**Background**

A logistics operator moves crates on carts that stand on fixed feet. Staff now drag them between picking and packing. The operator wants a low-profile mobile robot that drives under a cart, lifts it and carries it away. It will run the robots itself and pay for their repairs.

**Goals**

- Lift 60 mm and carry 300 kg. The load's centre lies within 50 mm of the robot's middle and up to 600 mm above the floor.
- Travel at 1.5 m/s laden, and start on a 5 % ramp.
- Find its own way, and stop within 1 m of seeing an obstacle.
- Turn on the spot within a 1,000 mm circle.
- Run 8 hours on a charge at an average of 120 W, from a 48 V supply.
- Let one person stop it from either end, free a dead robot and lower its load.
- Let one person change the battery in 10 minutes without lifting the robot.

**Constraints**

- Carts: underside 270 to 285 mm above the floor, 700 mm between the legs, 800 mm long. Keep 10 mm free above the lowered robot and 50 mm at each side. Raised feet must clear the floor by 10 mm.
- Floor: dry, indoors, with 5 mm sills and 30 mm gaps. Protection IP20.
- Mass: below 170 kg, for the site's lifting table.
- Charging: the docks give 54.6 V and 15 A through two contacts 50 mm apart, 78 mm above the floor. A plug-in charger must work too.
- Volume: 400 a year, at a middle price.
- Maker: a sheet-metal and machining shop. It can pay for small, simple moulds, but not for press tools or large moulds.

**Design reasoning**

**What the carts and the floor ask**

The lowest cart leaves 270 mm, so I set the lowered height at 253: the plate at 250, with 3 mm rubber strips on it. A cart at 285 gains only 28 mm of air from a 60 mm stroke, so the suspension may not sink far. With the robot at 150 kg, I move 450 kg. A start at 0.5 m/s² on the ramp, with 1.5 % rolling resistance, takes 450 × (0.5 + 9.81 × 0.065) = 512 N.

Turning on the spot puts two driven wheels on the centre line. Castors stand at the four corners.

**Keeping six wheels on the floor**

Six wheels on a rigid frame lose: a 5 mm sill under a castor can lift a drive wheel. I put each drive wheel and the front castor ahead of it on a rocker, pivoted 115 mm ahead of the axle. With the castor trailing, its wheel stands 260 mm ahead, so the drive wheel takes 145/260 = 56 % of the pivot's load. Grip therefore grows with the cargo. The rear castors are bought with sprung arms and 10 mm of travel.

A 12 mm pin in a 20 mm hole, 65 mm from the pivot, limits the rocker to 3.5 degrees. That is 7 mm at the drive wheel, more than the sill.

About 127 kg of robot and 300 kg of cart rest on the pivots and rear castors. If the rear castors carry nothing, each pivot takes 2.1 kN; a load 50 mm to one side makes it 2.5 kN. The rocker is 20 mm S355 plate, 30 mm deep at its neck. With the castor turned forward, 0.96 kN acts 84 mm from the neck: 81 N m over 3,000 mm³, or 27 MPa against a yield of 345.

Each drive wheel has a 400 W servo, 1.27 N m at 3,000 rpm, and a 16:1 planetary reducer whose taper roller bearings carry the wheel. At 94 % efficiency that gives 19 N m rated and 48 N m peak. The ramp start needs 512 × 0.08 / 2 = 20.5 N m for a moment, and steady climbing 11.5 N m. I limit the drives to 25 N m, and to 45 N m below 0.1 m/s, for a wheel that stalls at a sill or in a gap. The 160 mm wheels give 1.57 m/s. Their polyurethane is moulded on a steel hub held by six bolts, so a worn wheel is changed from outside.

**Sixty millimetres of lift from a 96 mm gap**

The battery and electronics fill the space below a deck whose top is at 139 mm. The lowered plate's underside is at 235, which leaves 96 mm. An upright ball screw at each corner needs a 51 mm nut, 60 mm of stroke and 18 mm of bearings: 129 mm. Passing it down through the deck would cost room among the castors and drives. An ordinary scissor fits, but its upper ends need slides under the plate.

I choose four straight-line linkages. A 160 mm link is pushed at its foot by a level ball screw, and an 80 mm link ties its middle to a fixed seat. The upper pin then rises straight, without columns or slides. The links swing from 20 to 46 degrees while the nuts travel 39 mm.

The bottom is the hard place. With 330 kg including the plate, the screws push 330 × 9.81 / tan 20° = 8.9 kN together. Starting at 10 degrees would double that. The load's offset brings the worst corner to 3.0 kN, against 15.2 kN for a 20 × 5 screw.

One servo drives all four screws through a central 15:1 gearbox, two cross shafts and two 2:1 bevel gearboxes, so the corners cannot drift apart. The screws need about 7.9 N m, which is 0.38 N m at the motor if the gears pass 70 %. I limit it to 0.8. Ball screws run backwards, so the motor's 2 N m brake holds the cart, against at most 8,900 × 0.005 / (2π × 30) = 0.24 N m.

Flanged iron wheels on the nut blocks run in forked steel tracks and keep side loads off the nuts. Optical switches end the stroke, and hard stops stand 2 mm beyond. A shim behind each nut levels its corner on the finished lift.

The top plate is 15 mm aluminium, about 16.5 kg; steel that thick would weigh 48 kg. The cart rests on two rubber strips, 30 mm wide and 3 mm thick, glued along the plate above the lift's beams. The plate's powder coat is a coarse one, which keeps some grip if a strip comes off.

**Energy, stopping and wiring**

A 48 V, 20 Ah battery holds 960 Wh. It slides on acetal rails between the frame's webs, through a rear door into a blind-mate socket. A steel keeper with two screws holds it in. The door also covers the fuses, a brake release, a lowering button and a 24 V rescue socket.

A laser scanner stands at each end in the slot under the plate, on a plate with three levelling screws. Stop buttons at both ends, rubber bumpers and the scanners' outputs feed a safety relay. Spring brakes of 2 N m give 32 N m a wheel, 800 N in all: 1.78 m/s² laden and 0.63 m from 1.5 m/s.

Cables pass through rubber-lined windows in the webs, bulkheads and deck, with free loops at the rockers. The plate needs none. The shell's leads end in plugs on the deck or under its front window.

**What 400 a year and this shop allow**

The frame is mostly laser-cut S235, folded and welded on a 10 mm base plate. Its four web flanges are faced after welding, so that the lift's deck lies flat. The deck is S355, faced on both sides to 8 mm, with its pin holes reamed in one jig. Links are cut from bright flat bar; blocks, seats and tracks are milled from C45.

The shell is one rolled strip of 2 mm sheet. The two shoulder covers are vacuum formed on one low tool, because a half turn makes one into the other. Besides the tyre, only the small bumper end caps earn a mould, at 1,600 a year.

**Putting it together and taking it apart**

The welded frame receives its rockers, wheels and electronics. The lift is built and levelled on its own deck, lowered in whole and held by eight screws, which notches in its beams leave reachable at any height. Scanners and battery follow, then the wired shell, upper cover, skirt and plate. For a lift repair, the plate, skirt, upper cover and shell come off and a spare lift goes in.

**Check against the brief**

- Stroke 60 mm: met, from 250 to 310 at the plate. Payload 300 kg: met for the screws and the lift motor by the sums above; the links, pins and welds have to be worked out, and a full-load test follows.
- Speed: met on the level, 1.57 m/s; on ramps the map holds it to 1.2 m/s, which the operator has yet to accept. Ramp start: met on torque. The tightest case for grip, estimated at 310 to 320 N of pull on 590 N of wheel load, is to be tested.
- Cart fit: met. The robot is 580 mm wide over the bumper caps, leaving 60 mm a side, with 17 mm above.
- Raised feet: met on a flat floor, to be tested over sills. With the rear castors turned forward and at the end of their travel, a foot 400 mm aft sinks 10 × 515/375 = 14 mm, which leaves 14 of the 28.
- Finding its way: to be tested, with the front scanner and the bought controller.
- Turning circle: met by the robot alone, 905 mm over the bumpers; a carried cart sweeps more than 1,060 mm, so I must ask the operator whether the circle includes it.
- Stopping: to be tested on the level, where an estimated 0.23 m of delay and 0.63 m of braking make 0.86 m. Down a 5 % ramp the same speed would take 1.10 m, so the map limits ramps to 1.2 m/s: 0.18 m of delay and 1.2² / (2 × 1.29) = 0.56 m of braking make 0.74 m, also to be tested.
- Sills: expected to pass at 0.3 m/s or more, to be tested. From standstill against the edge, about 930 N on a wheel needs 930 × sin 20.4° × 0.08 = 26 N m, above the 25 N m that I allow on the move. Both front castors against it, with the load forward, need 1,500 N × tan 29.9° = 863 N, or 35 N m a wheel; rolling resistance adds 2. A stalled wheel therefore gets up to 45 N m, within the 48 N m peak; whether the tyres grip that hard is to be tested.
- Gaps: to be tested, on the move and from standstill; a 75 mm castor wheel drops 3 mm into 30. Both front castors in the gap, with the load forward, need 1,500 N × tan 23.6° = 655 N. At 25 N m the wheels would give only 625 N; at 45 N m they give 2 × 45 / 0.08 = 1,125 N.
- Eight hours: to be tested when new, missed once the battery ages; 960/120 = 8.0 when new, with no reserve for losses or ageing. The battery must grow to 30 Ah, for 48 × 30 × 0.8 / 120 = 9.6 hours when worn to 80 %; the bay is full, so whether denser cells fit the same case has to be worked out.
- Mass: met as drawn, 150 kg of 170, to be weighed; the larger battery, hand crank and safety-rated scanners must keep within the 20 kg left.
- Charging: met; the contacts match the dock, 50 mm apart and 78 mm up, a rear socket takes the plug-in charger, and both charge contactors are rated 25 A.
- Stop at either end: met. Freeing a dead robot: the rescue socket opens the brakes, and rolling takes 450 × 9.81 × 0.015 = 66 N plus the gears' drag; whether one person can hold the button and push is to be tested. Lowering with a flat battery: only with a spare battery or the plug-in charger. With a dead lift motor or drive: missed, so the lift needs a hand crank.
- Battery change in 10 minutes and IP20: to be tested.
- Price: not costed, to be worked out before release.

Three weak spots remain. With the load 50 mm forward and 600 high, hard braking tips with about 300 N m against 334 N m, so the margin is thin; rubber buffers over the front castors catch the frame beyond it. A 150 kg load stops at 800 / 300 = 2.7 m/s², about 240 N m against 239, which leaves none: gentler braking that still stops within 1 m has to be worked out. A full cart needs a friction of 0.18 on the plate, but the same brakes stop a light one harder: 800 N on 200 kg is 4 m/s², unless the wheels slip first. The rubber strips are there for that: a friction above 800 / (150 × 9.81) = 0.54, more than I trust a coarse coat with, covers even the lightest cart. That needs a test with empty carts. The scanners are not safety-rated, so a certified stop for people under ISO 3691-4 is missed. As staff walk where the robot drives, both must become safety-rated; their fit in the slot and their price have to be worked out.

The model that follows has neither the larger battery, the hand crank nor the safety-rated scanners yet. I hold its release until all three are in, its strength, braking and price are settled, and empty carts stay put in the test.

design.py (build123d, millimetres) builds the pieces and their assembly, and ends with product, the parts list, where each made piece names the folder of its shop programs. Its other words: bodies: what moves as one, the first standing still; joins: how the copies of a body hold; joints: a tree, each at 0 in the pose drawn; stops: copies that meet at the end of a range; loops: pins that close a linkage; couples: gears, screws, belts and cables; rolls: how it runs on the floor; springs: their two ends; cables: drawn only; order: each copy with the way it comes from, and how far; show: about six seconds of the product at work; along: threaded on before the wire is fixed; slings: cloth or cord fast to two bodies; bends: pressed aside as the other moves; carries: the load of its use; yearly: how many are made in a year; spec: the ratings, loads, sizes and flows of such a product; drives: what moves each axis; tools: tool points with their payload. Part 1 of 5:

FILE: design.py
"""X runs across, y forward; the door and the buttons are at the rear."""
import math

from build123d import *


# Body
WIDTH, LENGTH, CORNER_R = 545, 760, 80
CORNER_X, CORNER_Y = WIDTH / 2 - CORNER_R, LENGTH / 2 - CORNER_R
CLEARANCE, SHOULDER_Z, BEVEL = 25, 170, 10
SHELL_T = 2
FIT, SEAM = 0.3, 0.2  # gaps a side: where cut or bent pieces go into each other, and at a weld or glue line
EDGE_BREAK, SHEET_BREAK = 0.4, 0.25  # chamfers on the cut edges that a hand meets, in plate or bar and in sheet
INNER_X, INNER_Y = WIDTH / 2 - SHELL_T, LENGTH / 2 - SHELL_T
HUMP_R, HUMP_Z, ARCH_R = 138, 62, 90
SHOULDER_T, SHOULDER_LAP, SHOULDER_GAP, SHOULDER_END_GAP, SHOULDER_TONGUE = 4, 2, 0.5, 0.7, (44, 54)
SHOULDER_EDGE_X, SHOULDER_EDGE_Y = 230, 278  # inner edge, tucked under the upper cover
TAPE, LEDGE_REACH, LEDGE_X, LEDGE_YS = (30, 18, 2), 32, 60, (-255, -150, 150, 255)  # foam tape lets the shoulders grow 0.6 when warm
NICHE_W = 80
SHELL_SLOT, SHELL_SCREW_Z, HUMP_SCREW_Z = (10, 4.5), 50, 183
END_SCREW_X, SIDE_SCREW_YS = 184, (-285, -100, 100, 285)
LIGHT_Z, LIGHT_H, LIGHT_END_Y, LENS_T, LENS_R = 149, 16, 280, 3, CORNER_R + 0.5
AERIAL_X, AERIAL_Y, AERIAL_Z, AERIAL_SLOT = 262, -122, 78, (12, 70)
BADGE, BADGE_Y, BADGE_Z = (115, 30, 0.5), 188, 139
BUMPER_H, BUMPER_D, BUMPER_END_Y = 17, 16, 298
BUMPER_STEPS = [(6, BUMPER_H, 1), (14.5, 15, 6), (BUMPER_D, 3, 1.2)]  # foot, switching chamber and sensing rib: depth, height and edge radius
CAP_L, CAP_D, CAP_TAB, CAP_TAB_T, CAP_SCREWS = 28, 17.5, 25, 2.5, (36, 47)
CAP_WALL = 2  # its inside corners are rounded with half of it
BUMPER_LEAD = (120, 38.5)  # x and z of the strip's lead

# Upper cover, skirt and plate
COVER_X, COVER_T, COVER_R, COVER_TOP = 237, 1.5, 28, 211
COVER_REAR, COVER_FRONT, COVER_SWEEP = -315, 300, 22
COVER_DIP_Y, COVER_DIP_Z, RING_T = 200, 176, 3
SKIRT_X, SKIRT_HALF_L, SKIRT_Y, PLEAT, PLEAT_LEGS = 256, 280, -10, 16, 7
SKIRT_T, PLEAT_WALL = 1, 1.8  # the coated cloth with its stiffeners: at the flanges, and measured level in the pleats
SKIRT_Z = COVER_TOP + RING_T
CLAMP_W, CLAMP_T, FRAME_W, FRAME_T = 15, 2, 10, 4
CLAMP_X, CLAMP_Y = SKIRT_X - 24, SKIRT_HALF_L - 24
CLAMP_SIDE_HOLES, POST_X = (-210, -110, 110, 210), 70
CLAMP_END_X = 190
HEIGHT, STROKE, PLATE_T, PLATE_BEVEL = 250, 60, 15, 1.5
PLATE_Z = HEIGHT + STROKE - PLATE_T
BEAM_SCREW_X, BEAM_SCREW_YS = 193, (-120, -40, 40, 120)
FRAME_SIDE_X, FRAME_SIDE_Y, FRAME_END_X, FRAME_END_Y = 247, 151, 140, 271
FRAME_HOLES = [(sx * x, SKIRT_Y + sy * y) for x, y in ((FRAME_SIDE_X, FRAME_SIDE_Y), (FRAME_END_X, FRAME_END_Y)) for sx in (1, -1) for sy in (1, -1)]
FLAG_X, FLAG_Y = 50, 157
FLAG_HOLES = [(FLAG_X, FLAG_Y), (-FLAG_X, FLAG_Y)]
TONGUE_W, FRAME_TONGUE_X, FRAME_TONGUE_Y = 20, 191, 80  # the skirt frame rests on the lift beams until its screws catch
LABEL_FIELDS = [(0, 337, 124, 66), (0, -337, 124, 66), (0, -291, 62, 22), (246, 0, 34, 64), (-246, 0, 34, 64)]  # x, y, width, length
LABEL_DEEP = 1
GRIP_X, GRIP = 165, (30, 700, 3)  # rubber strips, clear of the plate's screws; the hardest stop asks a friction of 0.54 of the lightest cart

# Rear panel
DOOR_X0, DOOR_X1, DOOR_Z0, DOOR_Z1, DOOR_GAP = -173, 110, 42, 143.5, 1
HINGE_X, HINGE_Y, HINGE_ZS, HINGE_L, HINGE_D, DOOR_SWING = -168.5, -381, (57, 101), 27, 8, 98
LATCH_X, LATCH_Z, LATCH_PLATE, LATCH_SCREWS = 83, 108, (34, 66, 2), [(x, z) for x in (-12.5, 12.5) for z in (-2, 23)]
LATCH_SLOT, LATCH_SLOT_Z, LATCH_POCKET, LATCH_POCKET_Z = (14, 46), 8, (26, 21), -19.5
LATCH_DEEP, LATCH_PIVOT, LATCH_SWING = 14, (18, -3), 50
STOP_X, STOP_Z, WELL_D, WELL_DEEP, WELL_T, STOP_HOLE = 145, 144, 62, 32, 1.5, 22.3
PORTS, BUTTONS, BUTTON_TRAVEL = [(141, 92), (141, 58.5)], [(176, 99), (176, 69)], 2.5
BUTTON_DEEP, BUTTON_HOLE = 21, 16.3
TETHER, TETHER_ANGLE = (18, 5), -50  # the strap of a port's cap: reach and width
SCANNER_Y, SCANNER_Z, SCANNER_SCREW_X, SCANNER_SCREW_Z = 338, 152, 34, 173
SCANNER_LAMP, SCANNER_LAMP_Z = (32, 10, 1), 171

# Service panel, behind the door
SERVICE_Y, SERVICE_T, SERVICE_XS, SERVICE_ZS = -368, 4, (-171, -138, -107), (79, 143)
FUSE_AT, FUSE_DEEP, RESCUE_AT, SERVICE_BUTTONS = (-123, 126), 45, (-153, 126), [(-154.5, 90), (-154.5, 62)]
FUSE_BLOCK, FUSE_BLOCK_AT, FUSE_FLANGE, FUSE_BLOCK_HOLES = (18, 24, 18), (-124.5, 96), (32, 26, 2), [(-12.5, 0), (12.5, 0)]
BLADE, BLADE_SEAT, BLADES = (5, 19, 12), 4, [(-4.5, 0), (4.5, 0)]  # ISO 8820-3 type C fuses of the charging lead and of the converter

# Running gear
TRACK, WHEEL_D, WHEEL_W, TREAD_W = 480, 160, 48, 40
AXLE_Z = WHEEL_D / 2
HUB_DISC_D, HUB_PILOT, HUB_PCD = 120, 28, 44
HUB_D = 145  # the tread is no thicker than a mould fills soundly
TREAD_STOCK = 0.5  # turned off the moulded tread, so that it runs true to the hub's pilot bore
HUB_DISH_D, HUB_DISH, HUB_WEB = 128, 32, 14
CASTOR_X, CASTOR_WHEEL_D, CASTOR_TRAIL = 180, 75, 20
CASTOR_Y, CASTOR_H, CASTOR_PLATE, CASTOR_HOLES, CASTOR_WELL = 280, 96, (68, 92, 4), (48, 72), 124
# The rear castors are sprung: from 300 N on they give 1 mm for each 120 N, up to 10, so the empty robot stands on their stops
SPRUNG_H, SPRUNG_WHEEL_W, SPRUNG_TRAVEL, SPRUNG_T, SPRUNG_PEG, SPRUNG_PEG_R = 106, 38, 10, 4, 6, 21
SPRUNG_ARM, SPRUNG_LEVER, SPRUNG_SPRING, SPRUNG_SEAT_Y = 50, 30, (13.5, 32, 23.5), 22  # spring: bore, outside, fitted (25 free)
SPRUNG_SWING = math.degrees(math.asin(SPRUNG_TRAVEL / SPRUNG_ARM))
ROCKER_X, ROCKER_T, ROCKER_H, ROCKER_SWING = 194, 20, 80, 3.5
PIVOT_Y, PIVOT_Z, PIVOT_D, PIVOT_BUSH = 115, 70, 20, (20, 23, 11.5, 30, 1.5)
PIVOT_BUSH_CHAMFER = 1.7  # clears the R1.5 under the flange of an ISO 3547-1 bush
LIMIT_Y, LIMIT_D, LIMIT_HOLE, PAD_T = 180, 12, 20, 10
NECK_Y, NECK_TOP, NECK_END = 170, 136, 128  # the rocker is deepest behind its castor
BUFFER, BUFFER_AT = (30, 20), (-6, -30)  # meets the deck after 2.1 degrees, once a 5 mm step is taken up
REDUCER_NOSE, REDUCER_CHAMFER, REDUCER_SCREWS, REDUCER_BACK, WHEEL_RATIO = 64, 1, 62, 48, 16
MOTOR_W, MOTOR_PILOT, MOTOR_PCD, MOTOR_SHAFT, MOTOR_L, BRAKE_L, ENCODER_L = 60, 50, 70, 14, 84, 26, 20
MOTOR_RATED, MOTOR_PEAK = 1.27, 3.2  # N m

# Frame
BASE_T, BASE_GAP, WEB_T, WEB_R, BULKHEAD_T, TAB_L, TAB_H = 10, 2, 8, 10, 6, 30, 6
BASE_Z = CLEARANCE + BASE_T
WEB_X, WEB_Y0, WEB_L, WEB_FLANGE, WEB_TABS = 110, 48, 180, 42, (-55, 55)
WEB_STOCK = 1.5  # faced off the four flanges of the welded frame, which leaves them in one plane within 0.05
WEB_Y = WEB_Y0 + WEB_L / 2
DECK_Z, DECK_T, DECK_X, DECK_Y, TONGUE_X, TONGUE_Y = 131, 8, 220, 266, 88, 300
DECK_STOCK = 1  # faced off each side of the plate
DECK_CORNER, WHEEL_NOTCH = (190, 178), (214, 70)  # where the deck makes room for the rockers and the wheels
DECK_TOP = DECK_Z + DECK_T
DECK_SCREW_X, DECK_SCREW_STEPS = 138, (44, 60)  # from the web's middle; clear of the linkage at every height
DECK_SCREW_YS = [WEB_Y + y for y in DECK_SCREW_STEPS]
BRIDGE_W, BRIDGE_L, BRIDGE_T, BRIDGE_R = 140, 72, 8, 12
CHEEK_T, CHEEK_Y0, CHEEK_Y1, CHEEK_H, CHEEK_GAP = 10, 88, 200, 62, 24
CHEEK_XS = [ROCKER_X + ROCKER_T / 2 + s * (CHEEK_GAP + CHEEK_T) / 2 for s in (-1, 1)]
CHEEK_Y = (CHEEK_Y0 + CHEEK_Y1) / 2
SHIM_RING_T = 1  # or a thinner or thicker ring, to suit the plates beside it
CLEVIS_GRIP, CLEVIS_TIP = CHEEK_GAP + 2 * CHEEK_T + SHIM_RING_T + 0.2, 3.8
LUG_W, LUG_T, LUG_H, LUG_LEAD_IN = 15, 6, 21, 30  # the lugs stand flush with the base plate's edge
GUARD_X0, GUARD_X1, GUARD_FOOT, GUARD_SCREW = 231, 263, 18, (247, 103)

# Lift: four straight-line linkages on ball screws
LIFT_X, LIFT_Z, SEAT_Y, LINK_L, LINK_T, LINK_END_R, LINK_WAIST, LOW_ANGLE = 158, 167, 222, 160, 8, 12, 15, 20
LINK_RISE = LINK_L * math.sin(math.radians(LOW_ANGLE)) + STROKE
LINK_RUN = math.sqrt(LINK_L**2 - LINK_RISE**2)
BLOCK_Y = SEAT_Y - LINK_RUN
OVERRUN = 2  # from each limit switch to its hard stop
STOP_Y = SEAT_Y - math.sqrt(LINK_L**2 - (LINK_RISE + OVERRUN) ** 2)
NUT_TRAVEL = math.sqrt(LINK_L**2 - (LINK_RISE - STROKE - OVERRUN) ** 2) - LINK_RUN
PIN_D, LINK_BUSH, PLAY = 12, (12, 14, 9, 20, 1), 0.1
LINK_BUSH_CHAMFER = 1.2  # clears the R1 under the flange of an ISO 3547-1 bush
MIDDLE_HOLE, LEAD_IN = 9, 0.4
DOWEL_HOLE, DIAMOND_HOLE, BUSH_PRESS = 4.97, 5.97, 0.04  # press fits
DOWEL_D, DOWEL_L = 5, 12
DIAMOND_SHANK, DIAMOND_HEAD, DIAMOND_LAND, DIAMOND_WAIST = (6, 7), (4.97, 6), 1, 3.5  # diameter and length of the shank, 6 m6, and the head, 5 e7
BLOCK = (72, 36, 46)
LONG_U, SHORT_U = BLOCK[0] / 2 + 1 + PLAY, BLOCK[0] / 2 - LINK_T
ROLLER_D, ROLLER_W, ROLLER_FLANGE = 26, 11 - PLAY, (32, 2)  # the wheels take the side loads off the ball nuts
ROLLER_U = LONG_U + LINK_T + PLAY
GUIDE_T, GUIDE_H, GUIDE_Y0, GUIDE_Y1, GUIDE_SCREW_YS = 10, 50, 62, 138, (80, 128)
GUIDE_U = ROLLER_U + ROLLER_FLANGE[1] + PLAY + GUIDE_T / 2
SEAT_W, SEAT_Y0, SEAT_Y1, SEAT_TOP, SEAT_BORE = 54 - 2 * PLAY, 208, 252, 22, 26
SEAT_SCREWS, SEAT_DOWEL, SEAT_DIAMOND = [(u, y) for u in (-20, 20) for y in (214, 244)], (0, 214), (0, 228)
CAP_T, CAP_HOLES = 3, [(-20, 13), (20, 13), (-20, -5), (20, -5)]
SCREW_D, LEAD, SCREW_BEARING = 20, 5, (15, 32, 9)  # 7002 angular-contact bearings
BEARING_Y, SCREW_END = SEAT_Y1 - 2 * SCREW_BEARING[2], SEAT_Y1 + 10
LOCK_NUT = (24, 8.6)
NUT_D, NUT_L, NUT_FLANGE, NUT_PCD = 36, 51, (58, 44, 10), 47
NUT_BORE = NUT_D + 0.5  # the nut finds its own place in the block, and is tightened last
SHIM_T = 1.5  # chosen in tenths from 0.2 to 2.8 on the finished lift, so that the four corners stand level
NUT_Y = BLOCK_Y - BLOCK[1] / 2 - SHIM_T
GEARBOX, GEARBOX_SCREWS, LIFT_RATIO, BEVEL_RATIO, LIFT_MOTOR_Y = 56, 42, 15, 2, -52
GEARBOX_DOWEL, GEARBOX_DIAMOND = (0, -GEARBOX_SCREWS / 2), (0, GEARBOX_SCREWS / 2)
SHAFT_D, SHAFT_X0, SHAFT_X1, KEY, KEYWAY_DEEP, HUB_KEYWAY = 12, 1, 97, (16, 4), 2.5, 1.8  # DIN 6885 A keys
KEY_SEAT, KEY_XS, SCREW_KEY_Y = SHAFT_D / 2 - KEYWAY_DEEP, (16, 88, 118), 16
COUPLING_D, COUPLING_HUB, COUPLING_GAP, SPIDER = 30, 18, 12, (14, 7)  # jaw couplings; the spider's middle and its legs
COUPLING_X = SHAFT_X1 + COUPLING_GAP / 2
BEAM_T, BEAM_HALF_L, BEAM_EAR = 25, 235, 9
STOP_POSTS = [(sx * 80, sy * 205) for sx in (1, -1) for sy in (1, -1)]
SWITCH_X, SWITCH_Y, SWITCH_Z, SWITCH_PITCH, SWITCH_SETTING, SWITCH_STRIP = -18, 212, 154, 19, 3, (28, 9, 3)
VANE, STEM_X, STEM_W = (24, 8), 10, 14  # the stem passes beside the switches; the vane darkens one of them at each end of the stroke
SWITCH_ZS = (SWITCH_Z, SWITCH_Z + STROKE + VANE[1])
FLAG_L = PLATE_Z - STROKE - SWITCH_Z
SWITCH_HOLES = [(-SWITCH_PITCH / 2, 0), (SWITCH_PITCH / 2, 0)]
SWITCH_FOOT_HOLES = [(-7, -14), (7, -14)]
STAY_W, STAY_T, STAY_X, STAY_Z, STAY_HOLES = 24, 2, 211, 172.5, [(208, -20), (208, 20)]
STAND_T, SHELF_T, STAND_W, STAND_HOLES, SCANNER_HOLES, SCANNER_PLUG = 4, 3, 78, [(-25, 281), (25, 281)], 40, 48
TILT_SCREWS, TILT_SPRING, SCANNER_PLATE = [(34, -24), (34, 24), (-34, 0)], (1.2, 8, 10, 13), (79, 60)  # spring: wire, outside, fitted, free
SHELF_Z = SCANNER_Z - SHELF_T - TILT_SPRING[2]
POSTS = [(sx * POST_X, SKIRT_Y + sy * CLAMP_Y) for sx in (1, -1) for sy in (1, -1)]

# Supply and electronics
BATTERY, BATTERY_Y, BATTERY_Z = (208, 294, 86), -209, 43
RAIL_W, RAIL_L, RAIL_PLAY, RAIL_SCREWS, RAIL_RAMP, LIP_L = 25, 290, 0.8, (-120, 0, 120), (15, 3), 248
RAIL_X = WEB_X - 15
KEEPER_X, KEEPER_ZS, KEEPER_POST, KEEPER_T = -124, (52, 68), 16, 5
SOCKET, SOCKET_Z, SOCKET_SCREW_X, SOCKET_EAR, POLES = (40, 20), 86, 28, 4, [(6, 4), (-6, 4)]
CONTROLLER_Y, CONTROLLER_HOLES = 138, (186, 108)
MULTI_SOCKETS, AERIAL_SOCKETS = [(42, 38), (42, -38)], [(x, 42) for x in (-50, -38, -26, -14)]
M12_SOCKETS, M12_TOP, M12_PLUG = [(-68, 30), (-68, -18), (-44, 12), (-44, -14), (42, 0), (-68, 6)], 48, 42  # the last is spare
DRIVE, DRIVE_HOLES, DRIVE_SOCKETS = (52, 116, 34), 128, (-42, -14, 14, 42)
DRIVE_X = 150
DRIVE_SPOTS = [(DRIVE_X, -WEB_Y), (-DRIVE_X, -WEB_Y), (-DRIVE_X, WEB_Y)]  # right wheel, left wheel, lift
CONVERTER, SHUNT, CONVERTER_HOLES = (-234, -170), (228, -170), 100
DIN_Y, DIN_L, DIN_SCREWS = 270, 232, (-100, 100)
TERMINALS_X, CHARGE_CONTACTOR_XS, CONTACTOR_XS, LIMITER_X, RELAY_X = -81, (-15, -39), (15, 51), 78, 99
TERMINALS, CHARGE_CONTACTOR, CONTACTOR, LIMITER, RELAY = (60, 52, 6), (24, 68, 3), (36, 68, 3), (18, 66, 1), (24, 82, 3)  # width, height, poles
TERMINAL_Y, TERMINAL_H = 32, 40
END_CLAMP = (5, 48, 35)  # width, length and height; one at each end of the rail keeps its devices from creeping into the front castors
SPEAKER, SPEAKER_HOLES, SOUND_HOLE = (97, 338), 42, 8
CHARGE_Y, CHARGE_BLOCK, CHARGE_EAR, CHARGE_SCREW_X = 376, (108, 20, 79), (136, 12), 62
CONTACT, CONTACT_X, CONTACT_Z, CONTACT_SUNK = (38, 30, 4), 25, 78, 1
TAIL_W, TAIL_TOP, TAIL_HOLE = 16, 26, 31  # each contact's tail carries its cable lug
TAIL_SLOT, CONTACT_RIM = (24, 13, 4), 6  # the rim of acetal that the shell's window leaves round the copper
CHARGE_WINDOW = (2 * CONTACT_X + CONTACT[0] + 2 * CONTACT_RIM, CONTACT[1] / 2 + TAIL_TOP + 2 * CONTACT_RIM, 4)
NUT_H, WASHER_T, SPRING_WASHER_T, EYE_T, EYE_REACH = 3.2, 1, 0.9, 0.8, 18.3  # M4 nuts, washers and ring terminals
CONNECTOR, CONNECTOR_AT, CONNECTOR_HOLES = (36, 80, 14), (-72, -122), [(-10, 14), (10, 14)]  # in the charging socket's lead
BOARD, BOARD_AT, BOARD_HOLES, BOARD_T, STANDOFF = (54, 120), (65, -120), (46, 112), 1.6, 10
BOARD_PLUGS = {  # centres on the distribution board
    "supply": (0, -50), "controller": (0, 50), "lift drive": (-19, 33), "right drive": (19, 35), "left drive": (-19, 10), "stop board": (-19, -11),
    "upper switch": (19, 14), "lower switch": (19, -2),
    **{f"lamp {k + 1}": (19 * (-1) ** k, -29 - 13 * (k // 2)) for k in range(4)},
}
STOP_BOARD_Y = -232  # it lies crosswise
STOP_PLUGS = {  # centres on the stop board
    "distribution board": (19, -38), "relay": (0, -26), "right brake": (19, 7), "lift brake": (19, 19), "left brake": (19, 31), "battery": (19, 43),
    "reset": (-19, -44), "power": (-19, -30), "rear stop": (-19, -14), "rear bumper": (-19, 0), "front stop": (-19, 14), "front bumper": (-19, 28),
    "lowering": (-19, 42), "release": (0, 52), "rescue": (0, 40), "front scanner": (19, -19), "rear scanner": (19, -6),
}
LAMP_BOARD, LAMP_HOLES, LAMP_U, LAMP_SHELF_Z, LAMP_SPACER = (92, 20), 82, 48, 128, 6
MOTOR_WINDOW, MOTOR_WINDOW_Y = (66, 162, 5), -112

# Cable ways: width, height and corner radius. Each is lined with an edge grommet.
WEB_WAY, WEB_WAY_Z = (112, 40, 13), 43
BULKHEAD_WAY, BULKHEAD_WAY_X = (50, 64, 11), 72
SOCKET_WAY = (SOCKET[0] + 1, SOCKET[1] + 1, 3)  # holds the battery socket in the rear bulkhead, and passes its leads in the front one
FRONT_WAY, FRONT_WAY_Y = (168, 128, 13), 126  # a hand reaches the controller's plugs through it
REAR_WAY, REAR_WAYS = (46, 32, 6), [(66, -30), (-66, -30)]
GROMMET_WALL, GROMMET_LIP = 1, 1.5

PITCH = {3: 0.5, 4: 0.7, 5: 0.8, 6: 1, 8: 1.25, 10: 1.5}
CLEAR = {3: 3.4, 4: 4.5, 5: 5.5, 6: 6.6, 8: 9}
CLINCH = {3: (4.2, 6.3, 1.5), 4: (5.4, 7.9, 2), 6: (8.7, 11, 4)}  # self-clinching nuts: hole, body and height
UP = (Align.CENTER, Align.CENTER, Align.MIN)
DOWN = (Align.CENTER, Align.CENTER, Align.MAX)
SIDES = (1, -1)
CORNERS = [(sx, sy) for sx in SIDES for sy in SIDES]
X, Y, Z = Vector(1, 0, 0), Vector(0, 1, 0), Vector(0, 0, 1)


def at(x, y, z, normal=Z, across=None):
    """A place whose z points along normal."""
    return Plane((x, y, z), x_dir=across or (Y if abs(normal.X) > 0.5 else X), z_dir=normal).location


def grid(x, y):
    return [(sx * x / 2, sy * y / 2) for sx, sy in CORNERS]


def circle_of(d, count, start=0):
    return [(d / 2 * math.cos(a), d / 2 * math.sin(a)) for a in (math.radians(start + 360 * k / count) for k in range(count))]


def bore(d, depth):
    Cylinder(d / 2, depth, align=DOWN, mode=Mode.SUBTRACT)


def tapped(d, depth):
    """A blind thread, drilled three pitches deeper."""
    bore(d, depth)
    bore(round(d - PITCH[d] + 0.01, 1), depth + 3 * PITCH[d])


def countersunk(d, depth):
    """Clearance hole for an ISO 10642 screw."""
    bore(CLEAR[d], depth)
    Cone(CLEAR[d] / 2, 1.12 * d, 1.12 * d - CLEAR[d] / 2, align=DOWN, mode=Mode.SUBTRACT)


def lead_in(d, size=LEAD_IN):
    """The chamfer at the mouth of a bore."""
    Cone(d / 2, d / 2 + size, size, align=DOWN, mode=Mode.SUBTRACT)


def turned(*points):
    """The half section (r, z) of a round piece."""
    with BuildSketch(Plane.XZ) as section:
        with BuildLine():
            Polyline(*points, close=True)
        make_face()
    return section.sketch


def bent(plane, points, t, r):
    """The section of a sheet t thick along a centre line, with bends of inside radius r."""
    with BuildLine() as line:
        FilletPolyline(*points, radius=r + t / 2)
    left, right = (line.wire().offset_2d(t / 2, side=side, closed=True) for side in (Side.LEFT, Side.RIGHT))
    return plane * Face(left).fuse(Face(right) if Face(right).normal_at().Z * Face(left).normal_at().Z > 0 else -Face(right)).clean()


# ---------------------------------------------------------------- Covers

def shell_as_rolled():
    """One strip of sheet, rolled at the corners and butt welded at the front."""
    with BuildPart() as shell:
        with BuildSketch(Plane.XY.offset(CLEARANCE)):
            RectangleRounded(WIDTH, LENGTH, CORNER_R)
            offset(amount=-SHELL_T, mode=Mode.SUBTRACT)
        extrude(amount=HUMP_Z + HUMP_R - CLEARANCE + 1)
        with BuildSketch(Plane.YZ):
            Rectangle(LENGTH + 2, 2 * SHOULDER_Z)
            with Locations((0, HUMP_Z)):
                Circle(HUMP_R)
            with Locations((0, AXLE_Z)):
                Circle(ARCH_R, mode=Mode.SUBTRACT)
        extrude(amount=WIDTH, both=True, mode=Mode.INTERSECT)
        for s in SIDES:
            with BuildSketch(Plane(at(s * INNER_X, 0, 0, s * X, s * Y))):
                with Locations(*[(y, SHELL_SCREW_Z) for y in SIDE_SCREW_YS], (0, HUMP_SCREW_Z)):
                    SlotOverall(*SHELL_SLOT)
                with Locations((AERIAL_Y, AERIAL_Z + 5 + AERIAL_SLOT[1] / 2)):
                    RectangleRounded(*AERIAL_SLOT, 2)
                with Locations(*[(e * (BUMPER_END_Y - y), CLEARANCE + BUMPER_H / 2) for y in CAP_SCREWS for e in SIDES]):
                    Circle(CLINCH[3][0] / 2)
            extrude(amount=SHELL_T, mode=Mode.SUBTRACT)
            with BuildSketch(Plane(at(0, -s * INNER_Y, 0, -s * Y, s * X))):
                with Locations((END_SCREW_X, SHELL_SCREW_Z), (-END_SCREW_X, SHELL_SCREW_Z)):
                    SlotOverall(*SHELL_SLOT)
                with Locations((STOP_X, STOP_Z)):
                    Circle(WELL_D / 2 + SEAM)
                with Locations(BUMPER_LEAD):
                    Circle(2.5)
            extrude(amount=SHELL_T, mode=Mode.SUBTRACT)
        for sx, sy in CORNERS:
            with BuildSketch(Plane.YZ.offset(sx * CORNER_X)):
                with Locations((sy * (LIGHT_END_Y + 60), LIGHT_Z)):
                    SlotOverall(120, LIGHT_H)
            extrude(amount=sx * (CORNER_R + 1), mode=Mode.SUBTRACT)
        with BuildSketch(Plane.XZ.offset(INNER_Y)):
            with Locations(((DOOR_X0 + DOOR_X1) / 2, (DOOR_Z0 + DOOR_Z1) / 2)):
                RectangleRounded(DOOR_X1 - DOOR_X0, DOOR_Z1 - DOOR_Z0, 4)
            with Locations(*PORTS):
                Circle(STOP_HOLE / 2)
            with Locations(*BUTTONS):
                Circle(BUTTON_HOLE / 2)
        extrude(amount=SHELL_T, mode=Mode.SUBTRACT)
        with BuildSketch(Plane.XZ.offset(-INNER_Y)):  # window of the charging contacts
            with Locations((0, CONTACT_Z - CONTACT[1] / 2 - CONTACT_RIM)):
                RectangleRounded(*CHARGE_WINDOW, align=(Align.CENTER, Align.MIN))
        extrude(amount=-SHELL_T, mode=Mode.SUBTRACT)
    return shell.part


def shell_edges(shell):
    """Those that a hand meets: both rims, and from outside the arches, the humps and the openings that no lens, well or button fills."""
    flats = shell.faces().filter_by(GeomType.PLANE)
    rims = [face.outer_wire() for face in flats.filter_by(Plane.XY) if round(face.center().Z, 1) in (CLEARANCE, SHOULDER_Z)]
    walls = [face for axis in (Axis.X, Axis.Y) for end in (0, -1) for face in flats.group_by(axis)[end]]
    openings = [wire for wall in walls for wire in wall.inner_wires() if wire.length > 2 * AERIAL_SLOT[1]]
    arcs = [edge for wall in walls for edge in wall.edges().filter_by(GeomType.CIRCLE) if round(edge.radius) in (ARCH_R, HUMP_R)]
    return arcs + [edge for wire in rims + openings for edge in wire.edges() if edge.length > SHELL_T + FIT]


def make_shell():
    with BuildPart() as shell:
        add(shell_as_rolled())
        chamfer(shell_edges(shell), SHEET_BREAK)
    return shell.part


def shoulder_body(inset):
    """The bevelled deck with its wheel hump, as a solid whose faces lie inset below the skin."""
    foot, top, slant = SHOULDER_Z - 14, SHOULDER_Z + BEVEL - inset, inset * math.sqrt(2)
    grow = BEVEL - slant
    with BuildPart() as deck:
        with BuildSketch(Plane.XY.offset(foot)):
            RectangleRounded(WIDTH + 2 * grow, LENGTH + 2 * grow, CORNER_R + grow)
        extrude(amount=top - foot)
        chamfer(deck.edges().group_by(Axis.Z)[-1], 2 * BEVEL - inset)
        fillet(deck.edges().group_by(Axis.Z)[-1], 6 - inset)
    with BuildPart() as hump:
        with BuildSketch(Plane.XZ) as section:
            crown, edge = HUMP_Z + HUMP_R + BEVEL - inset, WIDTH / 2 - BEVEL - slant + inset
            Polygon((0, HUMP_Z), (edge + 26, HUMP_Z), (edge + 18, crown - 18), (edge, crown), (0, crown), align=None)
            fillet(section.vertices().group_by(Axis.Y)[-1].sort_by(Axis.X)[-1], 6 - inset)
        revolve(axis=Axis((0, 0, HUMP_Z), X))
        split(bisect_by=Plane.XY.offset(foot))
    return deck.part + hump.part


def inside_shell(gap, end_gap):
    return RectangleRounded(2 * (INNER_X - gap), 2 * (INNER_Y - end_gap), CORNER_R - SHELL_T - gap)


def shoulder_outline():
    with BuildSketch() as outline:
        inside_shell(SHOULDER_GAP, SHOULDER_END_GAP)
        RectangleRounded(2 * SHOULDER_EDGE_X, 2 * SHOULDER_EDGE_Y, 12, mode=Mode.SUBTRACT)
        RectangleRounded(2 * COVER_X + 1, 2 * COVER_DIP_Y + 10, 4, mode=Mode.SUBTRACT)
        with Locations((POST_X, CLAMP_Y + 3), (POST_X, -CLAMP_Y - 3)):  # tongues that lie on the cover posts
            RectangleRounded(*SHOULDER_TONGUE, 4)
        with Locations((POST_X, CLAMP_Y), (POST_X, -CLAMP_Y)):
            SlotCenterToCenter(-2 * SKIRT_Y, 11, rotation=90, mode=Mode.SUBTRACT)
        with Locations((AERIAL_X + 8, AERIAL_Y)):
            SlotOverall(29, 13, mode=Mode.SUBTRACT)
        with Locations((STOP_X, -INNER_Y - 21.5)):
            Circle(WELL_D / 2, mode=Mode.SUBTRACT)
        split(bisect_by=Plane.YZ.offset(NICHE_W / 2))
        fillet(outline.vertices().filter_by(lambda v: abs(abs(v.Y) - SHOULDER_EDGE_Y) < 0.01 and abs(v.X - POST_X) < SHOULDER_TONGUE[0] / 2 + 1), 4)
    return outline.sketch


def make_shoulder():
    with BuildPart() as shoulder:
        add(shoulder_body(0))
        add(shoulder_body(SHOULDER_T), mode=Mode.SUBTRACT)
        extrude(Plane.XY.offset(SHOULDER_Z - SHOULDER_LAP) * shoulder_outline(), amount=HEIGHT, dir=Z, mode=Mode.INTERSECT)
    return shoulder.part


def make_shoulder_ledge():
    """Welded to the shell at y = 0; it slants in under the shoulder's bevel, and its top is at z = 0."""
    t = SHELL_T
    with BuildPart() as ledge:
        extrude(bent(Plane.YZ, [(t / 2, -26), (t / 2, -12), (12, -t / 2), (LEDGE_REACH, -t / 2)], t, t), amount=TAPE[0] / 2, both=True)
    return ledge.part


def cover_line(x):
    return [(NICHE_W / 2, COVER_REAR), (x, COVER_REAR + COVER_SWEEP), (x, COVER_FRONT - COVER_SWEEP), (NICHE_W / 2, COVER_FRONT)]


def make_right_cover_wall():
    with BuildPart() as wall:
        extrude(bent(Plane.XY.offset(COVER_DIP_Z), cover_line(COVER_X - COVER_T / 2), COVER_T, COVER_R - COVER_T), amount=COVER_TOP - COVER_DIP_Z, dir=Z)
        with Locations(*[(0, s * (COVER_DIP_Y + 100), SHOULDER_Z + BEVEL + 0.3) for s in SIDES]):
            Box(WIDTH, 200, 10, align=DOWN, mode=Mode.SUBTRACT)
    return wall.part


def make_left_cover_wall():
    with BuildPart() as wall:
        add(mirror(make_right_cover_wall(), Plane.YZ, mode=Mode.PRIVATE))
    return wall.part


def clamp_holes():
    sides = [(s * CLAMP_X, SKIRT_Y + y) for s in SIDES for y in CLAMP_SIDE_HOLES]
    return sides + [(sx * CLAMP_END_X, SKIRT_Y + sy * CLAMP_Y) for sx, sy in CORNERS]


def make_cover_ring():
    half = [(x, y + math.copysign(1, y)) for x, y in cover_line(SKIRT_X - PLEAT)]
    with BuildPart() as ring:
        with BuildSketch() as outline:
            Polygon(*half, *[(-x, y) for x, y in half[::-1]], align=None)
            fillet(outline.vertices().filter_by(lambda v: abs(v.X) > NICHE_W), COVER_R - 4)
            with Locations((0, SKIRT_Y)):
                RectangleRounded(2 * CLAMP_X - CLAMP_W - 2, 2 * CLAMP_Y - CLAMP_W, 4, mode=Mode.SUBTRACT)
            with Locations(*clamp_holes()):
                Circle(1.5, mode=Mode.SUBTRACT)
            with Locations(*POSTS):
                Circle(CLEAR[4] / 2, mode=Mode.SUBTRACT)
        extrude(amount=RING_T)
    return ring.part


def make_skirt_clamp():
    with BuildPart() as clamp:
        with BuildSketch():
            with Locations((0, SKIRT_Y)):
                RectangleRounded(2 * CLAMP_X + CLAMP_W - 4, 2 * CLAMP_Y + CLAMP_W - 4, 2)
                RectangleRounded(2 * CLAMP_X - CLAMP_W, 2 * CLAMP_Y - CLAMP_W, 4, mode=Mode.SUBTRACT)
            with Locations(*clamp_holes()):
                Circle(CLEAR[3] / 2, mode=Mode.SUBTRACT)
            with Locations(*POSTS):
                Circle(CLEAR[4] / 2, mode=Mode.SUBTRACT)
        extrude(amount=CLAMP_T)
    return clamp.part


def make_skirt_frame():
    with BuildPart() as frame:
        with BuildSketch():
            with Locations((0, SKIRT_Y)):
                RectangleRounded(2 * FRAME_SIDE_X + FRAME_W - 1, 2 * FRAME_END_Y + FRAME_W - 1, 2)
                RectangleRounded(2 * FRAME_SIDE_X - FRAME_W - 1, 2 * FRAME_END_Y - FRAME_W - 1, 2, mode=Mode.SUBTRACT)
            with GridLocations(FRAME_SIDE_X + FRAME_TONGUE_X + 4, 2 * FRAME_TONGUE_Y, 2, 2):
                RectangleRounded(FRAME_SIDE_X - FRAME_TONGUE_X + 4, TONGUE_W, 4)
            with Locations(*FRAME_HOLES):
                Circle(2, mode=Mode.SUBTRACT)
        extrude(amount=FRAME_T)
    return frame.part


def skirt_outline(inset):
    return RectangleRounded(2 * (SKIRT_X - inset), 2 * (SKIRT_HALF_L - inset), 2)


def skirt_body(inset, end):
    """The pleats as a solid, inset from the skirt's outside and short of its two flanges by end."""
    height = PLATE_Z - SKIRT_Z
    rise = (height - SKIRT_T - FRAME_T) / PLEAT_LEGS
    with BuildPart() as body:
        for k in range(PLEAT_LEGS + 1):
            for z in (k * rise, k * rise + SKIRT_T + FRAME_T * (k == PLEAT_LEGS)):
                with BuildSketch(Plane.XY.offset(z)):
                    skirt_outline(inset + PLEAT * (1 - k % 2))
        loft(ruled=True)
        with Locations((0, 0, height / 2)):
            Box(WIDTH, LENGTH, height - 2 * end, mode=Mode.INTERSECT)
    return body.part


def make_skirt():
    """A square bellows with an inward flange at each end."""
    with BuildPart() as skirt:
        add(skirt_body(0, 0))
        add(skirt_body(PLEAT_WALL, SKIRT_T), mode=Mode.SUBTRACT)
        for z, inset, holes in ((0, 2 * PLEAT, clamp_holes() + POSTS), (PLATE_Z - SKIRT_Z - SKIRT_T, PLEAT, FRAME_HOLES)):
            with BuildSketch(Plane.XY.offset(z)):
                skirt_outline(inset)
                with Locations(*[(x, y - SKIRT_Y) for x, y in holes]):
                    Circle(CLEAR[4] / 2)
            extrude(amount=SKIRT_T, mode=Mode.SUBTRACT)
    return skirt.part


def make_top_plate():
    with BuildPart() as plate:
        with BuildSketch():
            RectangleRounded(WIDTH, LENGTH, CORNER_R)
        extrude(amount=PLATE_T)
        chamfer(plate.edges().group_by(Axis.Z)[-1], PLATE_BEVEL)
        chamfer(plate.edges().group_by(Axis.Z)[0], EDGE_BREAK)
        with BuildSketch(Plane.XY.offset(PLATE_T)):
            for x, y, w, l in LABEL_FIELDS:
                with Locations((x, y)):
                    RectangleRounded(w, l, 5)
        extrude(amount=-LABEL_DEEP, mode=Mode.SUBTRACT)
        chamfer(plate.edges(Select.LAST).group_by(Axis.Z)[-1], EDGE_BREAK)
        with Locations(*[(s * BEAM_SCREW_X, y, PLATE_T) for s in SIDES for y in BEAM_SCREW_YS], *[(x, y, PLATE_T) for x, y in FLAG_HOLES]):
            countersunk(6, PLATE_T)
        with Locations(*[(x, y, PLATE_T) for x, y in FRAME_HOLES]):
            countersunk(4, PLATE_T)
    return plate.part


def make_door():
    w, h = DOOR_X1 - DOOR_X0 - 2 * DOOR_GAP, DOOR_Z1 - DOOR_Z0 - 2 * DOOR_GAP
    with BuildPart() as door:
        with BuildSketch():
            with Locations(((DOOR_X0 + DOOR_X1) / 2, (DOOR_Z0 + DOOR_Z1) / 2)):
                RectangleRounded(w, h, 3)
            with Locations(*[(HINGE_X - 2, z + HINGE_L / 2) for z in HINGE_ZS]):
                Rectangle(HINGE_D + 5, HINGE_L + 1, mode=Mode.SUBTRACT)
            with Locations((LATCH_X, LATCH_Z + LATCH_SLOT_Z)):
                RectangleRounded(*LATCH_SLOT, 1, mode=Mode.SUBTRACT)
            with Locations((LATCH_X, LATCH_Z + LATCH_POCKET_Z)):
                RectangleRounded(*LATCH_POCKET, 2, mode=Mode.SUBTRACT)
            with Locations(*[(LATCH_X + x, LATCH_Z + z) for x, z in LATCH_SCREWS]):
                Circle(CLEAR[3] / 2, mode=Mode.SUBTRACT)
        extrude(amount=SHELL_T)
    return door.part


def make_door_stop():
    with BuildPart() as stop:
        with BuildSketch():
            RectangleRounded(16, 40, 2)
        extrude(amount=SHELL_T)
    return stop.part


def make_stop_well():
    """The cup in which the stop button lies; its floor is at z = 0."""
    with BuildPart() as well:
        Cylinder(WELL_D / 2, WELL_DEEP, align=UP)
        fillet(well.edges().group_by(Axis.Z)[0], 2 * WELL_T + 1)
        offset(amount=-WELL_T, openings=well.faces().sort_by(Axis.Z)[-1])
        Hole(STOP_HOLE / 2)
    return well.part


def make_lens():
    """A corner light's strip, a little proud of the shell; its outer faces meet at the origin."""
    r, tail, h = LENS_R, CORNER_Y - LIGHT_END_Y, LIGHT_H - 2 * SEAM
    with BuildPart() as lens:
        with BuildSketch():
            RectangleRounded(4 * r, 4 * r, r, align=(Align.MAX, Align.MAX))
            offset(amount=-LENS_T, mode=Mode.SUBTRACT)
        extrude(amount=h / 2, both=True)
        with BuildSketch(Plane.YZ.offset(FIT - r)):
            with Locations((60 - r - tail + FIT, 0)):
                SlotOverall(120, h)
        extrude(amount=r, mode=Mode.INTERSECT)
    return lens.part


def make_lamp_bracket():
    """Along x on the corner's diagonal, from the corner's centre; the shelf is welded to the shell."""
    half, top = LAMP_BOARD[0] / 2 + 2, LIGHT_Z + 14 - LAMP_SHELF_Z
    with BuildPart() as bracket:
        extrude(bent(Plane.XZ, [(LAMP_U + 1, top), (LAMP_U + 1, 1), (CORNER_R, 1)], SHELL_T, SHELL_T), amount=half, both=True)
        Cylinder(CORNER_R - SHELL_T, 2 * top, mode=Mode.INTERSECT)
        with BuildSketch(Plane.YZ.offset(LAMP_U)):
            with Locations((0, LIGHT_Z - LAMP_SHELF_Z)):
                RectangleRounded(LAMP_HOLES - 10, LIGHT_H, 2)
                with GridLocations(LAMP_HOLES, 0, 2, 1):
                    Circle(CLINCH[3][0] / 2)
        extrude(amount=SHELL_T, mode=Mode.SUBTRACT)
    return bracket.part


def circuit_board(size, holes):
    with BuildPart() as board:
        with BuildSketch():
            RectangleRounded(*size, 2)
            with Locations(*holes):
                Circle(1.6, mode=Mode.SUBTRACT)
        extrude(amount=BOARD_T)
    return board.part


def make_lamp_board():
    return circuit_board(LAMP_BOARD, [(s * LAMP_HOLES / 2, 0) for s in SIDES])


def make_distribution_board():
    return circuit_board(BOARD, grid(*BOARD_HOLES))


def make_stop_board():
    return circuit_board(BOARD, grid(*BOARD_HOLES))


def make_aerial_shelf():
    with BuildPart() as shelf:
        with BuildSketch():
            with Locations((INNER_X - AERIAL_X, 0)):
                RectangleRounded(18, 22, 1, align=(Align.MAX, Align.CENTER))
            Circle(3.25, mode=Mode.SUBTRACT)
        extrude(amount=SHELL_T)
    return shelf.part


def make_badge():
    with BuildPart() as badge:
        with BuildSketch():
            RectangleRounded(*BADGE[:2], 2)
        extrude(amount=BADGE[2])
        chamfer(badge.edges().group_by(Axis.Z)[-1], SHEET_BREAK)
    return badge.part


def make_bumper_cap():
    """A cored block that ends the bumper strip at x = 0, with a screw tab; z points away from the shell."""
    with BuildPart() as cap:
        with BuildSketch():
            RectangleRounded(CAP_L, BUMPER_H, 3, align=(Align.MIN, Align.CENTER))
        extrude(amount=CAP_D, taper=1.5)
        fillet(cap.edges().group_by(Axis.Z)[-1], 2)
        with BuildSketch():
            with Locations((CAP_L - 6, 0)):
                RectangleRounded(CAP_TAB + 6, BUMPER_H - 2, 3, align=(Align.MIN, Align.CENTER))
            with Locations(*[(x, 0) for x in CAP_SCREWS]):
                Circle(CLEAR[3] / 2, mode=Mode.SUBTRACT)
        extrude(amount=CAP_TAB_T)
        with BuildSketch():
            with Locations((CAP_L / 2, 0)):
                RectangleRounded(CAP_L - 2 * CAP_WALL, BUMPER_H - 2 * CAP_WALL, 1.5)
        extrude(amount=CAP_D - CAP_WALL, taper=1.5, mode=Mode.SUBTRACT)
        fillet(cap.edges(Select.LAST).group_by(Axis.Z)[-1], CAP_WALL / 2)
    return cap.part


# ---------------------------------------------------------------- Frame

def shifted(centre, points):
    return [(centre[0] + x, centre[1] + y) for x, y in points]


BASE_M3 = shifted(SPEAKER, grid(SPEAKER_HOLES, SPEAKER_HOLES))
CONTROLLER_SCREWS = shifted((0, CONTROLLER_Y), grid(*CONTROLLER_HOLES))
DRIVE_SCREWS = [(x, y + s * DRIVE_HOLES / 2) for x, y in DRIVE_SPOTS for s in SIDES]
CONVERTER_SCREWS = [(x, y + s * CONVERTER_HOLES / 2) for x, y in (CONVERTER, SHUNT) for s in SIDES]
DIN_RAIL_SCREWS = [(x, DIN_Y) for x in DIN_SCREWS]
BATTERY_RAIL_SCREWS = [(s * RAIL_X, BATTERY_Y + y) for s in SIDES for y in RAIL_SCREWS]
CHARGE_SCREWS = [(s * CHARGE_SCREW_X, CHARGE_Y - CHARGE_BLOCK[1] / 2) for s in SIDES]
GUARD_SCREWS = grid(2 * GUARD_SCREW[0], 2 * GUARD_SCREW[1])
KEEPER_Y = BATTERY_Y - BATTERY[1] / 2
WHEEL_WELL, ROCKER_WELL = (WIDTH - TRACK + WHEEL_W + 8, WHEEL_D - 6), (WIDTH - 2 * ROCKER_X + 44, ROCKER_H + 32)  # about the body's sides
WELL_CORNERS = [(INNER_X - BASE_GAP, WHEEL_WELL[1] / 2), ((WIDTH - WHEEL_WELL[0]) / 2, ROCKER_WELL[1] / 2)]


def base_as_cut():
    with BuildPart() as base:
        with BuildSketch() as outline:
            inside_shell(BASE_GAP, BASE_GAP)
            with Locations(*grid(2 * CASTOR_X, 2 * CASTOR_Y)):
                Circle(CASTOR_WELL / 2, mode=Mode.SUBTRACT)
            with GridLocations(WIDTH, 0, 2, 1):  # wheel and rocker wells
                RectangleRounded(*WHEEL_WELL, 6, mode=Mode.SUBTRACT)
                RectangleRounded(*ROCKER_WELL, 6, mode=Mode.SUBTRACT)
            fillet(outline.vertices().filter_by(lambda v: (round(abs(v.X), 1), round(abs(v.Y), 1)) in WELL_CORNERS), 2)
            with Locations(*[(sx * (WEB_X + WEB_T / 2), sy * WEB_Y + y) for sx, sy in CORNERS for y in WEB_TABS]):  # slots that locate the welded pieces
                Rectangle(WEB_T + 2 * FIT, TAB_L + 2 * FIT, mode=Mode.SUBTRACT)
            with Locations(*[(s * x, CHEEK_Y) for s in SIDES for x in CHEEK_XS]):
                Rectangle(CHEEK_T + 2 * FIT, 2 * TAB_L + 2 * FIT, mode=Mode.SUBTRACT)
            with Locations(SPEAKER, *shifted(SPEAKER, circle_of(30, 6))):  # sound holes
                Circle(SOUND_HOLE / 2, mode=Mode.SUBTRACT)
            for d, holes in (
                (3, BASE_M3), (4, CONTROLLER_SCREWS + DRIVE_SCREWS + CONVERTER_SCREWS + DIN_RAIL_SCREWS + GUARD_SCREWS),
                (5, BATTERY_RAIL_SCREWS + CHARGE_SCREWS),
            ):
                with Locations(*holes):
                    Circle(d / 2, mode=Mode.SUBTRACT)
        extrude(amount=BASE_T)
    return base.part


def make_base_plate():
    """All edges of the underside are broken, and on top the outline and the castor wells."""
    with BuildPart() as base:
        add(base_as_cut())
        under, *_, top = base.faces().sort_by(Axis.Z)
        wells = top.edges().filter_by(lambda e: e.is_closed and round(2 * e.radius) == CASTOR_WELL)
        chamfer([*under.edges(), *top.outer_wire().edges(), *wells], EDGE_BREAK)
    return base.part


def web_as_bent():
    """A flanged rib along y; the flange points to +x and carries the lift deck."""
    h = DECK_Z - BASE_Z + WEB_STOCK
    with BuildPart() as web:
        extrude(bent(Plane.XZ, [(WEB_T / 2, 0), (WEB_T / 2, h - WEB_T / 2), (WEB_FLANGE, h - WEB_T / 2)], WEB_T, WEB_R), amount=WEB_L / 2, both=True)
        with Locations(*[(WEB_T / 2, y, 0) for y in WEB_TABS]):
            Box(WEB_T, TAB_L, TAB_H, align=DOWN)
        with Locations(*[(DECK_SCREW_X - WEB_X, s * y, h) for s in SIDES for y in DECK_SCREW_STEPS]):
            bore(6, WEB_T)
        with BuildSketch(Plane.XY.offset(h)):  # a straight driver reaches the servo drive's screws through these notches
            with Locations(*[(DRIVE_X - WEB_X + 5, s * DRIVE_HOLES / 2) for s in SIDES]):
                SlotCenterToCenter(10, 9)
        extrude(amount=-WEB_T, mode=Mode.SUBTRACT)
        with BuildSketch(Plane.YZ):
            with Locations((0, WEB_WAY_Z)):
                RectangleRounded(*WEB_WAY)
        extrude(amount=WEB_T, mode=Mode.SUBTRACT)
    return web.part


def make_web():
    with BuildPart() as web:
        add(web_as_bent())
        split(bisect_by=Plane.XY.offset(DECK_Z - BASE_Z), keep=Keep.BOTTOM)
    return web.part

def make_bulkhead():
    with BuildPart() as bulkhead:
        with BuildSketch():
            Rectangle(2 * WEB_X, DECK_Z - BASE_Z - 1, align=(Align.CENTER, Align.MIN))
            with Locations((0, SOCKET_Z - BASE_Z)):
                RectangleRounded(*SOCKET_WAY, mode=Mode.SUBTRACT)
                with GridLocations(2 * SOCKET_SCREW_X, 0, 2, 1):
                    Circle(2, mode=Mode.SUBTRACT)
                with GridLocations(2 * BULKHEAD_WAY_X, 0, 2, 1):
                    RectangleRounded(*BULKHEAD_WAY, mode=Mode.SUBTRACT)
        extrude(amount=BULKHEAD_T)
    return bulkhead.part


def make_castor_bridge():
    t = BRIDGE_T
    x, z = (BRIDGE_W - t) / 2, SPRUNG_H - BASE_Z + t / 2
    with BuildPart() as bridge:
        extrude(bent(Plane.XZ, [(-x, 0), (-x, z), (x, z), (x, 0)], t, BRIDGE_R), amount=BRIDGE_L / 2, both=True)
        with Locations(*[(u, v, z + t / 2) for u, v in grid(*CASTOR_HOLES[::-1])]):
            bore(8, t)
    return bridge.part


def make_cheek():
    """One side of a rocker's clevis, drawn in y and z."""
    with BuildPart() as cheek:
        with BuildSketch() as outline:
            Polygon((CHEEK_Y0, 0), (CHEEK_Y1, 0), (CHEEK_Y1, CHEEK_H - 8), (PIVOT_Y, CHEEK_H), (CHEEK_Y0, CHEEK_H), align=None)
            fillet(outline.vertices().filter_by(lambda v: v.Y > 1 and abs(v.X - PIVOT_Y) > 1), 16)
            with Locations((CHEEK_Y, 0)):
                Rectangle(2 * TAB_L, TAB_H, align=(Align.CENTER, Align.MAX))
            for y, d in ((PIVOT_Y, PIVOT_D), (LIMIT_Y, LIMIT_D)):
                with Locations((y, PIVOT_Z - BASE_Z)):
                    Circle(d / 2, mode=Mode.SUBTRACT)
        extrude(amount=CHEEK_T / 2, both=True)
        chamfer(cheek.edges().filter_by(GeomType.CIRCLE).filter_by(lambda e: e.radius in (PIVOT_D / 2, LIMIT_D / 2)), LEAD_IN)
    return cheek.part


def make_shell_lug():
    """Flat bar with its outer face at z = 0; its slanted top leads the shell on."""
    slant = LUG_T / 2 * math.tan(math.radians(LUG_LEAD_IN))
    with BuildPart() as lug:
        with BuildSketch(Plane.YZ):
            Polygon((0, -LUG_T), (LUG_H + slant, -LUG_T), (LUG_H - slant, 0), (0, 0), align=None)
        extrude(amount=LUG_W / 2, both=True)
        with Locations((0, SHELL_SCREW_Z - BASE_Z)):
            bore(4, LUG_T)
    return lug.part


def make_shell_shim():
    """Pushed up between lug and shell before the screw is tightened; 1 to 3 thick, to suit the shell as welded."""
    screw = SHELL_SCREW_Z - BASE_Z
    with BuildPart() as shim:
        with BuildSketch():
            with Locations((0, -BASE_T)):
                RectangleRounded(LUG_W, BASE_T + screw + 5, 2, align=(Align.CENTER, Align.MIN))
            with Locations((0, screw + 5)):
                SlotCenterToCenter(10, CLEAR[4], rotation=90, mode=Mode.SUBTRACT)
        extrude(amount=BASE_GAP)
    return shim.part


def make_service_panel():
    """Drawn in x and z; its arm reaches over the battery keeper."""
    (x0, x1, x2), (z1, z2) = SERVICE_XS, SERVICE_ZS
    with BuildPart() as panel:
        with BuildSketch() as outline:
            Polygon((x0, BASE_Z), (x1, BASE_Z), (x1, z1), (x2, z1), (x2, z2), (x0, z2), align=None)
            fillet(outline.vertices().filter_by(lambda v: v.Y > BASE_Z + 1), 4)
            with Locations(FUSE_BLOCK_AT):
                RectangleRounded(FUSE_BLOCK[0] + 2 * FIT, FUSE_BLOCK[1] + 2 * FIT, 2, mode=Mode.SUBTRACT)
            for d, spots in ((STOP_HOLE, [FUSE_AT, RESCUE_AT]), (BUTTON_HOLE, SERVICE_BUTTONS), (3, shifted(FUSE_BLOCK_AT, FUSE_BLOCK_HOLES))):
                with Locations(*spots):
                    Circle(d / 2, mode=Mode.SUBTRACT)
        extrude(amount=-SERVICE_T)
    return panel.part


def guard_as_bent():
    """The liner of a wheel arch, rolled about the axle at y = z = 0."""
    t, foot, width = COVER_T, BASE_Z - AXLE_Z, GUARD_X1 - GUARD_X0
    with BuildPart() as guard:
        with BuildSketch(Plane.YZ.offset(GUARD_X0)):
            Circle(ARCH_R + t)
            Circle(ARCH_R, mode=Mode.SUBTRACT)
            split(bisect_by=Plane.ZX)
        extrude(amount=width)
        for s in SIDES:
            leg = [(s * (ARCH_R + t / 2), 0), (s * (ARCH_R + t / 2), foot + t / 2), (s * (ARCH_R + GUARD_FOOT + 2), foot + t / 2)]
            extrude(bent(Plane.YZ.offset(GUARD_X0), leg, t, t), amount=width, dir=X)
            with Locations((GUARD_SCREW[0], s * GUARD_SCREW[1], foot + t)):
                bore(CLEAR[4], t)
        with Locations((GUARD_X1, 0, foot)):  # room for the welds of the shell lugs
            Box(10, LENGTH, 18, mode=Mode.SUBTRACT)
    return guard.part


def guard_edges(guard):
    """Those that a hand meets: the two of the rim that looks out of the arch."""
    return [edge for edge in guard.edges().group_by(Axis.X)[-1] if edge.length > COVER_T + FIT]


def make_wheel_guard():
    with BuildPart() as guard:
        add(guard_as_bent())
        chamfer(guard_edges(guard), SHEET_BREAK)
    return guard.part


def make_keeper_post():
    with BuildPart() as post:
        Box(KEEPER_POST, KEEPER_POST, KEEPER_ZS[1] + 9 - BASE_Z, align=UP)
        with Locations(*[at(0, -KEEPER_POST / 2, z - BASE_Z, -Y) for z in KEEPER_ZS]):
            bore(6, KEEPER_POST)
    return post.part


def make_battery_keeper():
    with BuildPart() as keeper:
        with BuildSketch():
            with Locations((20, sum(KEEPER_ZS) / 2)):
                RectangleRounded(62, 34, 5)
            with Locations(*[(0, z) for z in KEEPER_ZS]):
                Circle(CLEAR[6] / 2, mode=Mode.SUBTRACT)
        extrude(amount=KEEPER_T)
    return keeper.part


def make_battery_rail():
    """An acetal slide along y with its guide lip toward +x. At both ends a ramp begins below the door's sill."""
    floor, edge, (ramp, drop) = BATTERY_Z - BASE_Z, WEB_X - RAIL_X - 1, RAIL_RAMP
    with BuildPart() as rail:
        with BuildSketch(Plane.YZ.offset(edge)):
            y = RAIL_L / 2
            Polygon((-y, 0), (y, 0), (y, floor - drop), (y - ramp, floor), (ramp - y, floor), (-y, floor - drop), align=None)
        extrude(amount=-RAIL_W)
        with BuildSketch(Plane.XY.offset(floor)):
            x, y = BATTERY[0] / 2 + RAIL_PLAY - RAIL_X, LIP_L / 2
            Polygon((edge, -y), (edge, y), (x + drop, y), (x, y - ramp), (x, ramp - y), (x + drop, -y), align=None)
        extrude(amount=10)
        with Locations(*[(0, y, floor) for y in RAIL_SCREWS]):
            countersunk(5, floor)
    return rail.part


def contact_seats():
    with BuildSketch() as seats:
        with Locations(*[(s * CONTACT_X, CONTACT_Z - BASE_Z) for s in SIDES]):
            RectangleRounded(CONTACT[0] + 2 * FIT, CONTACT[1] + 2 * FIT, 4 + FIT)
    return seats.sketch


def tail_slots():
    with BuildSketch() as slots:
        with Locations(*[(s * CONTACT_X, CONTACT_Z - BASE_Z + TAIL_TOP + 1) for s in SIDES]):
            RectangleRounded(*TAIL_SLOT, align=(Align.CENTER, Align.MAX))
    return slots.sketch
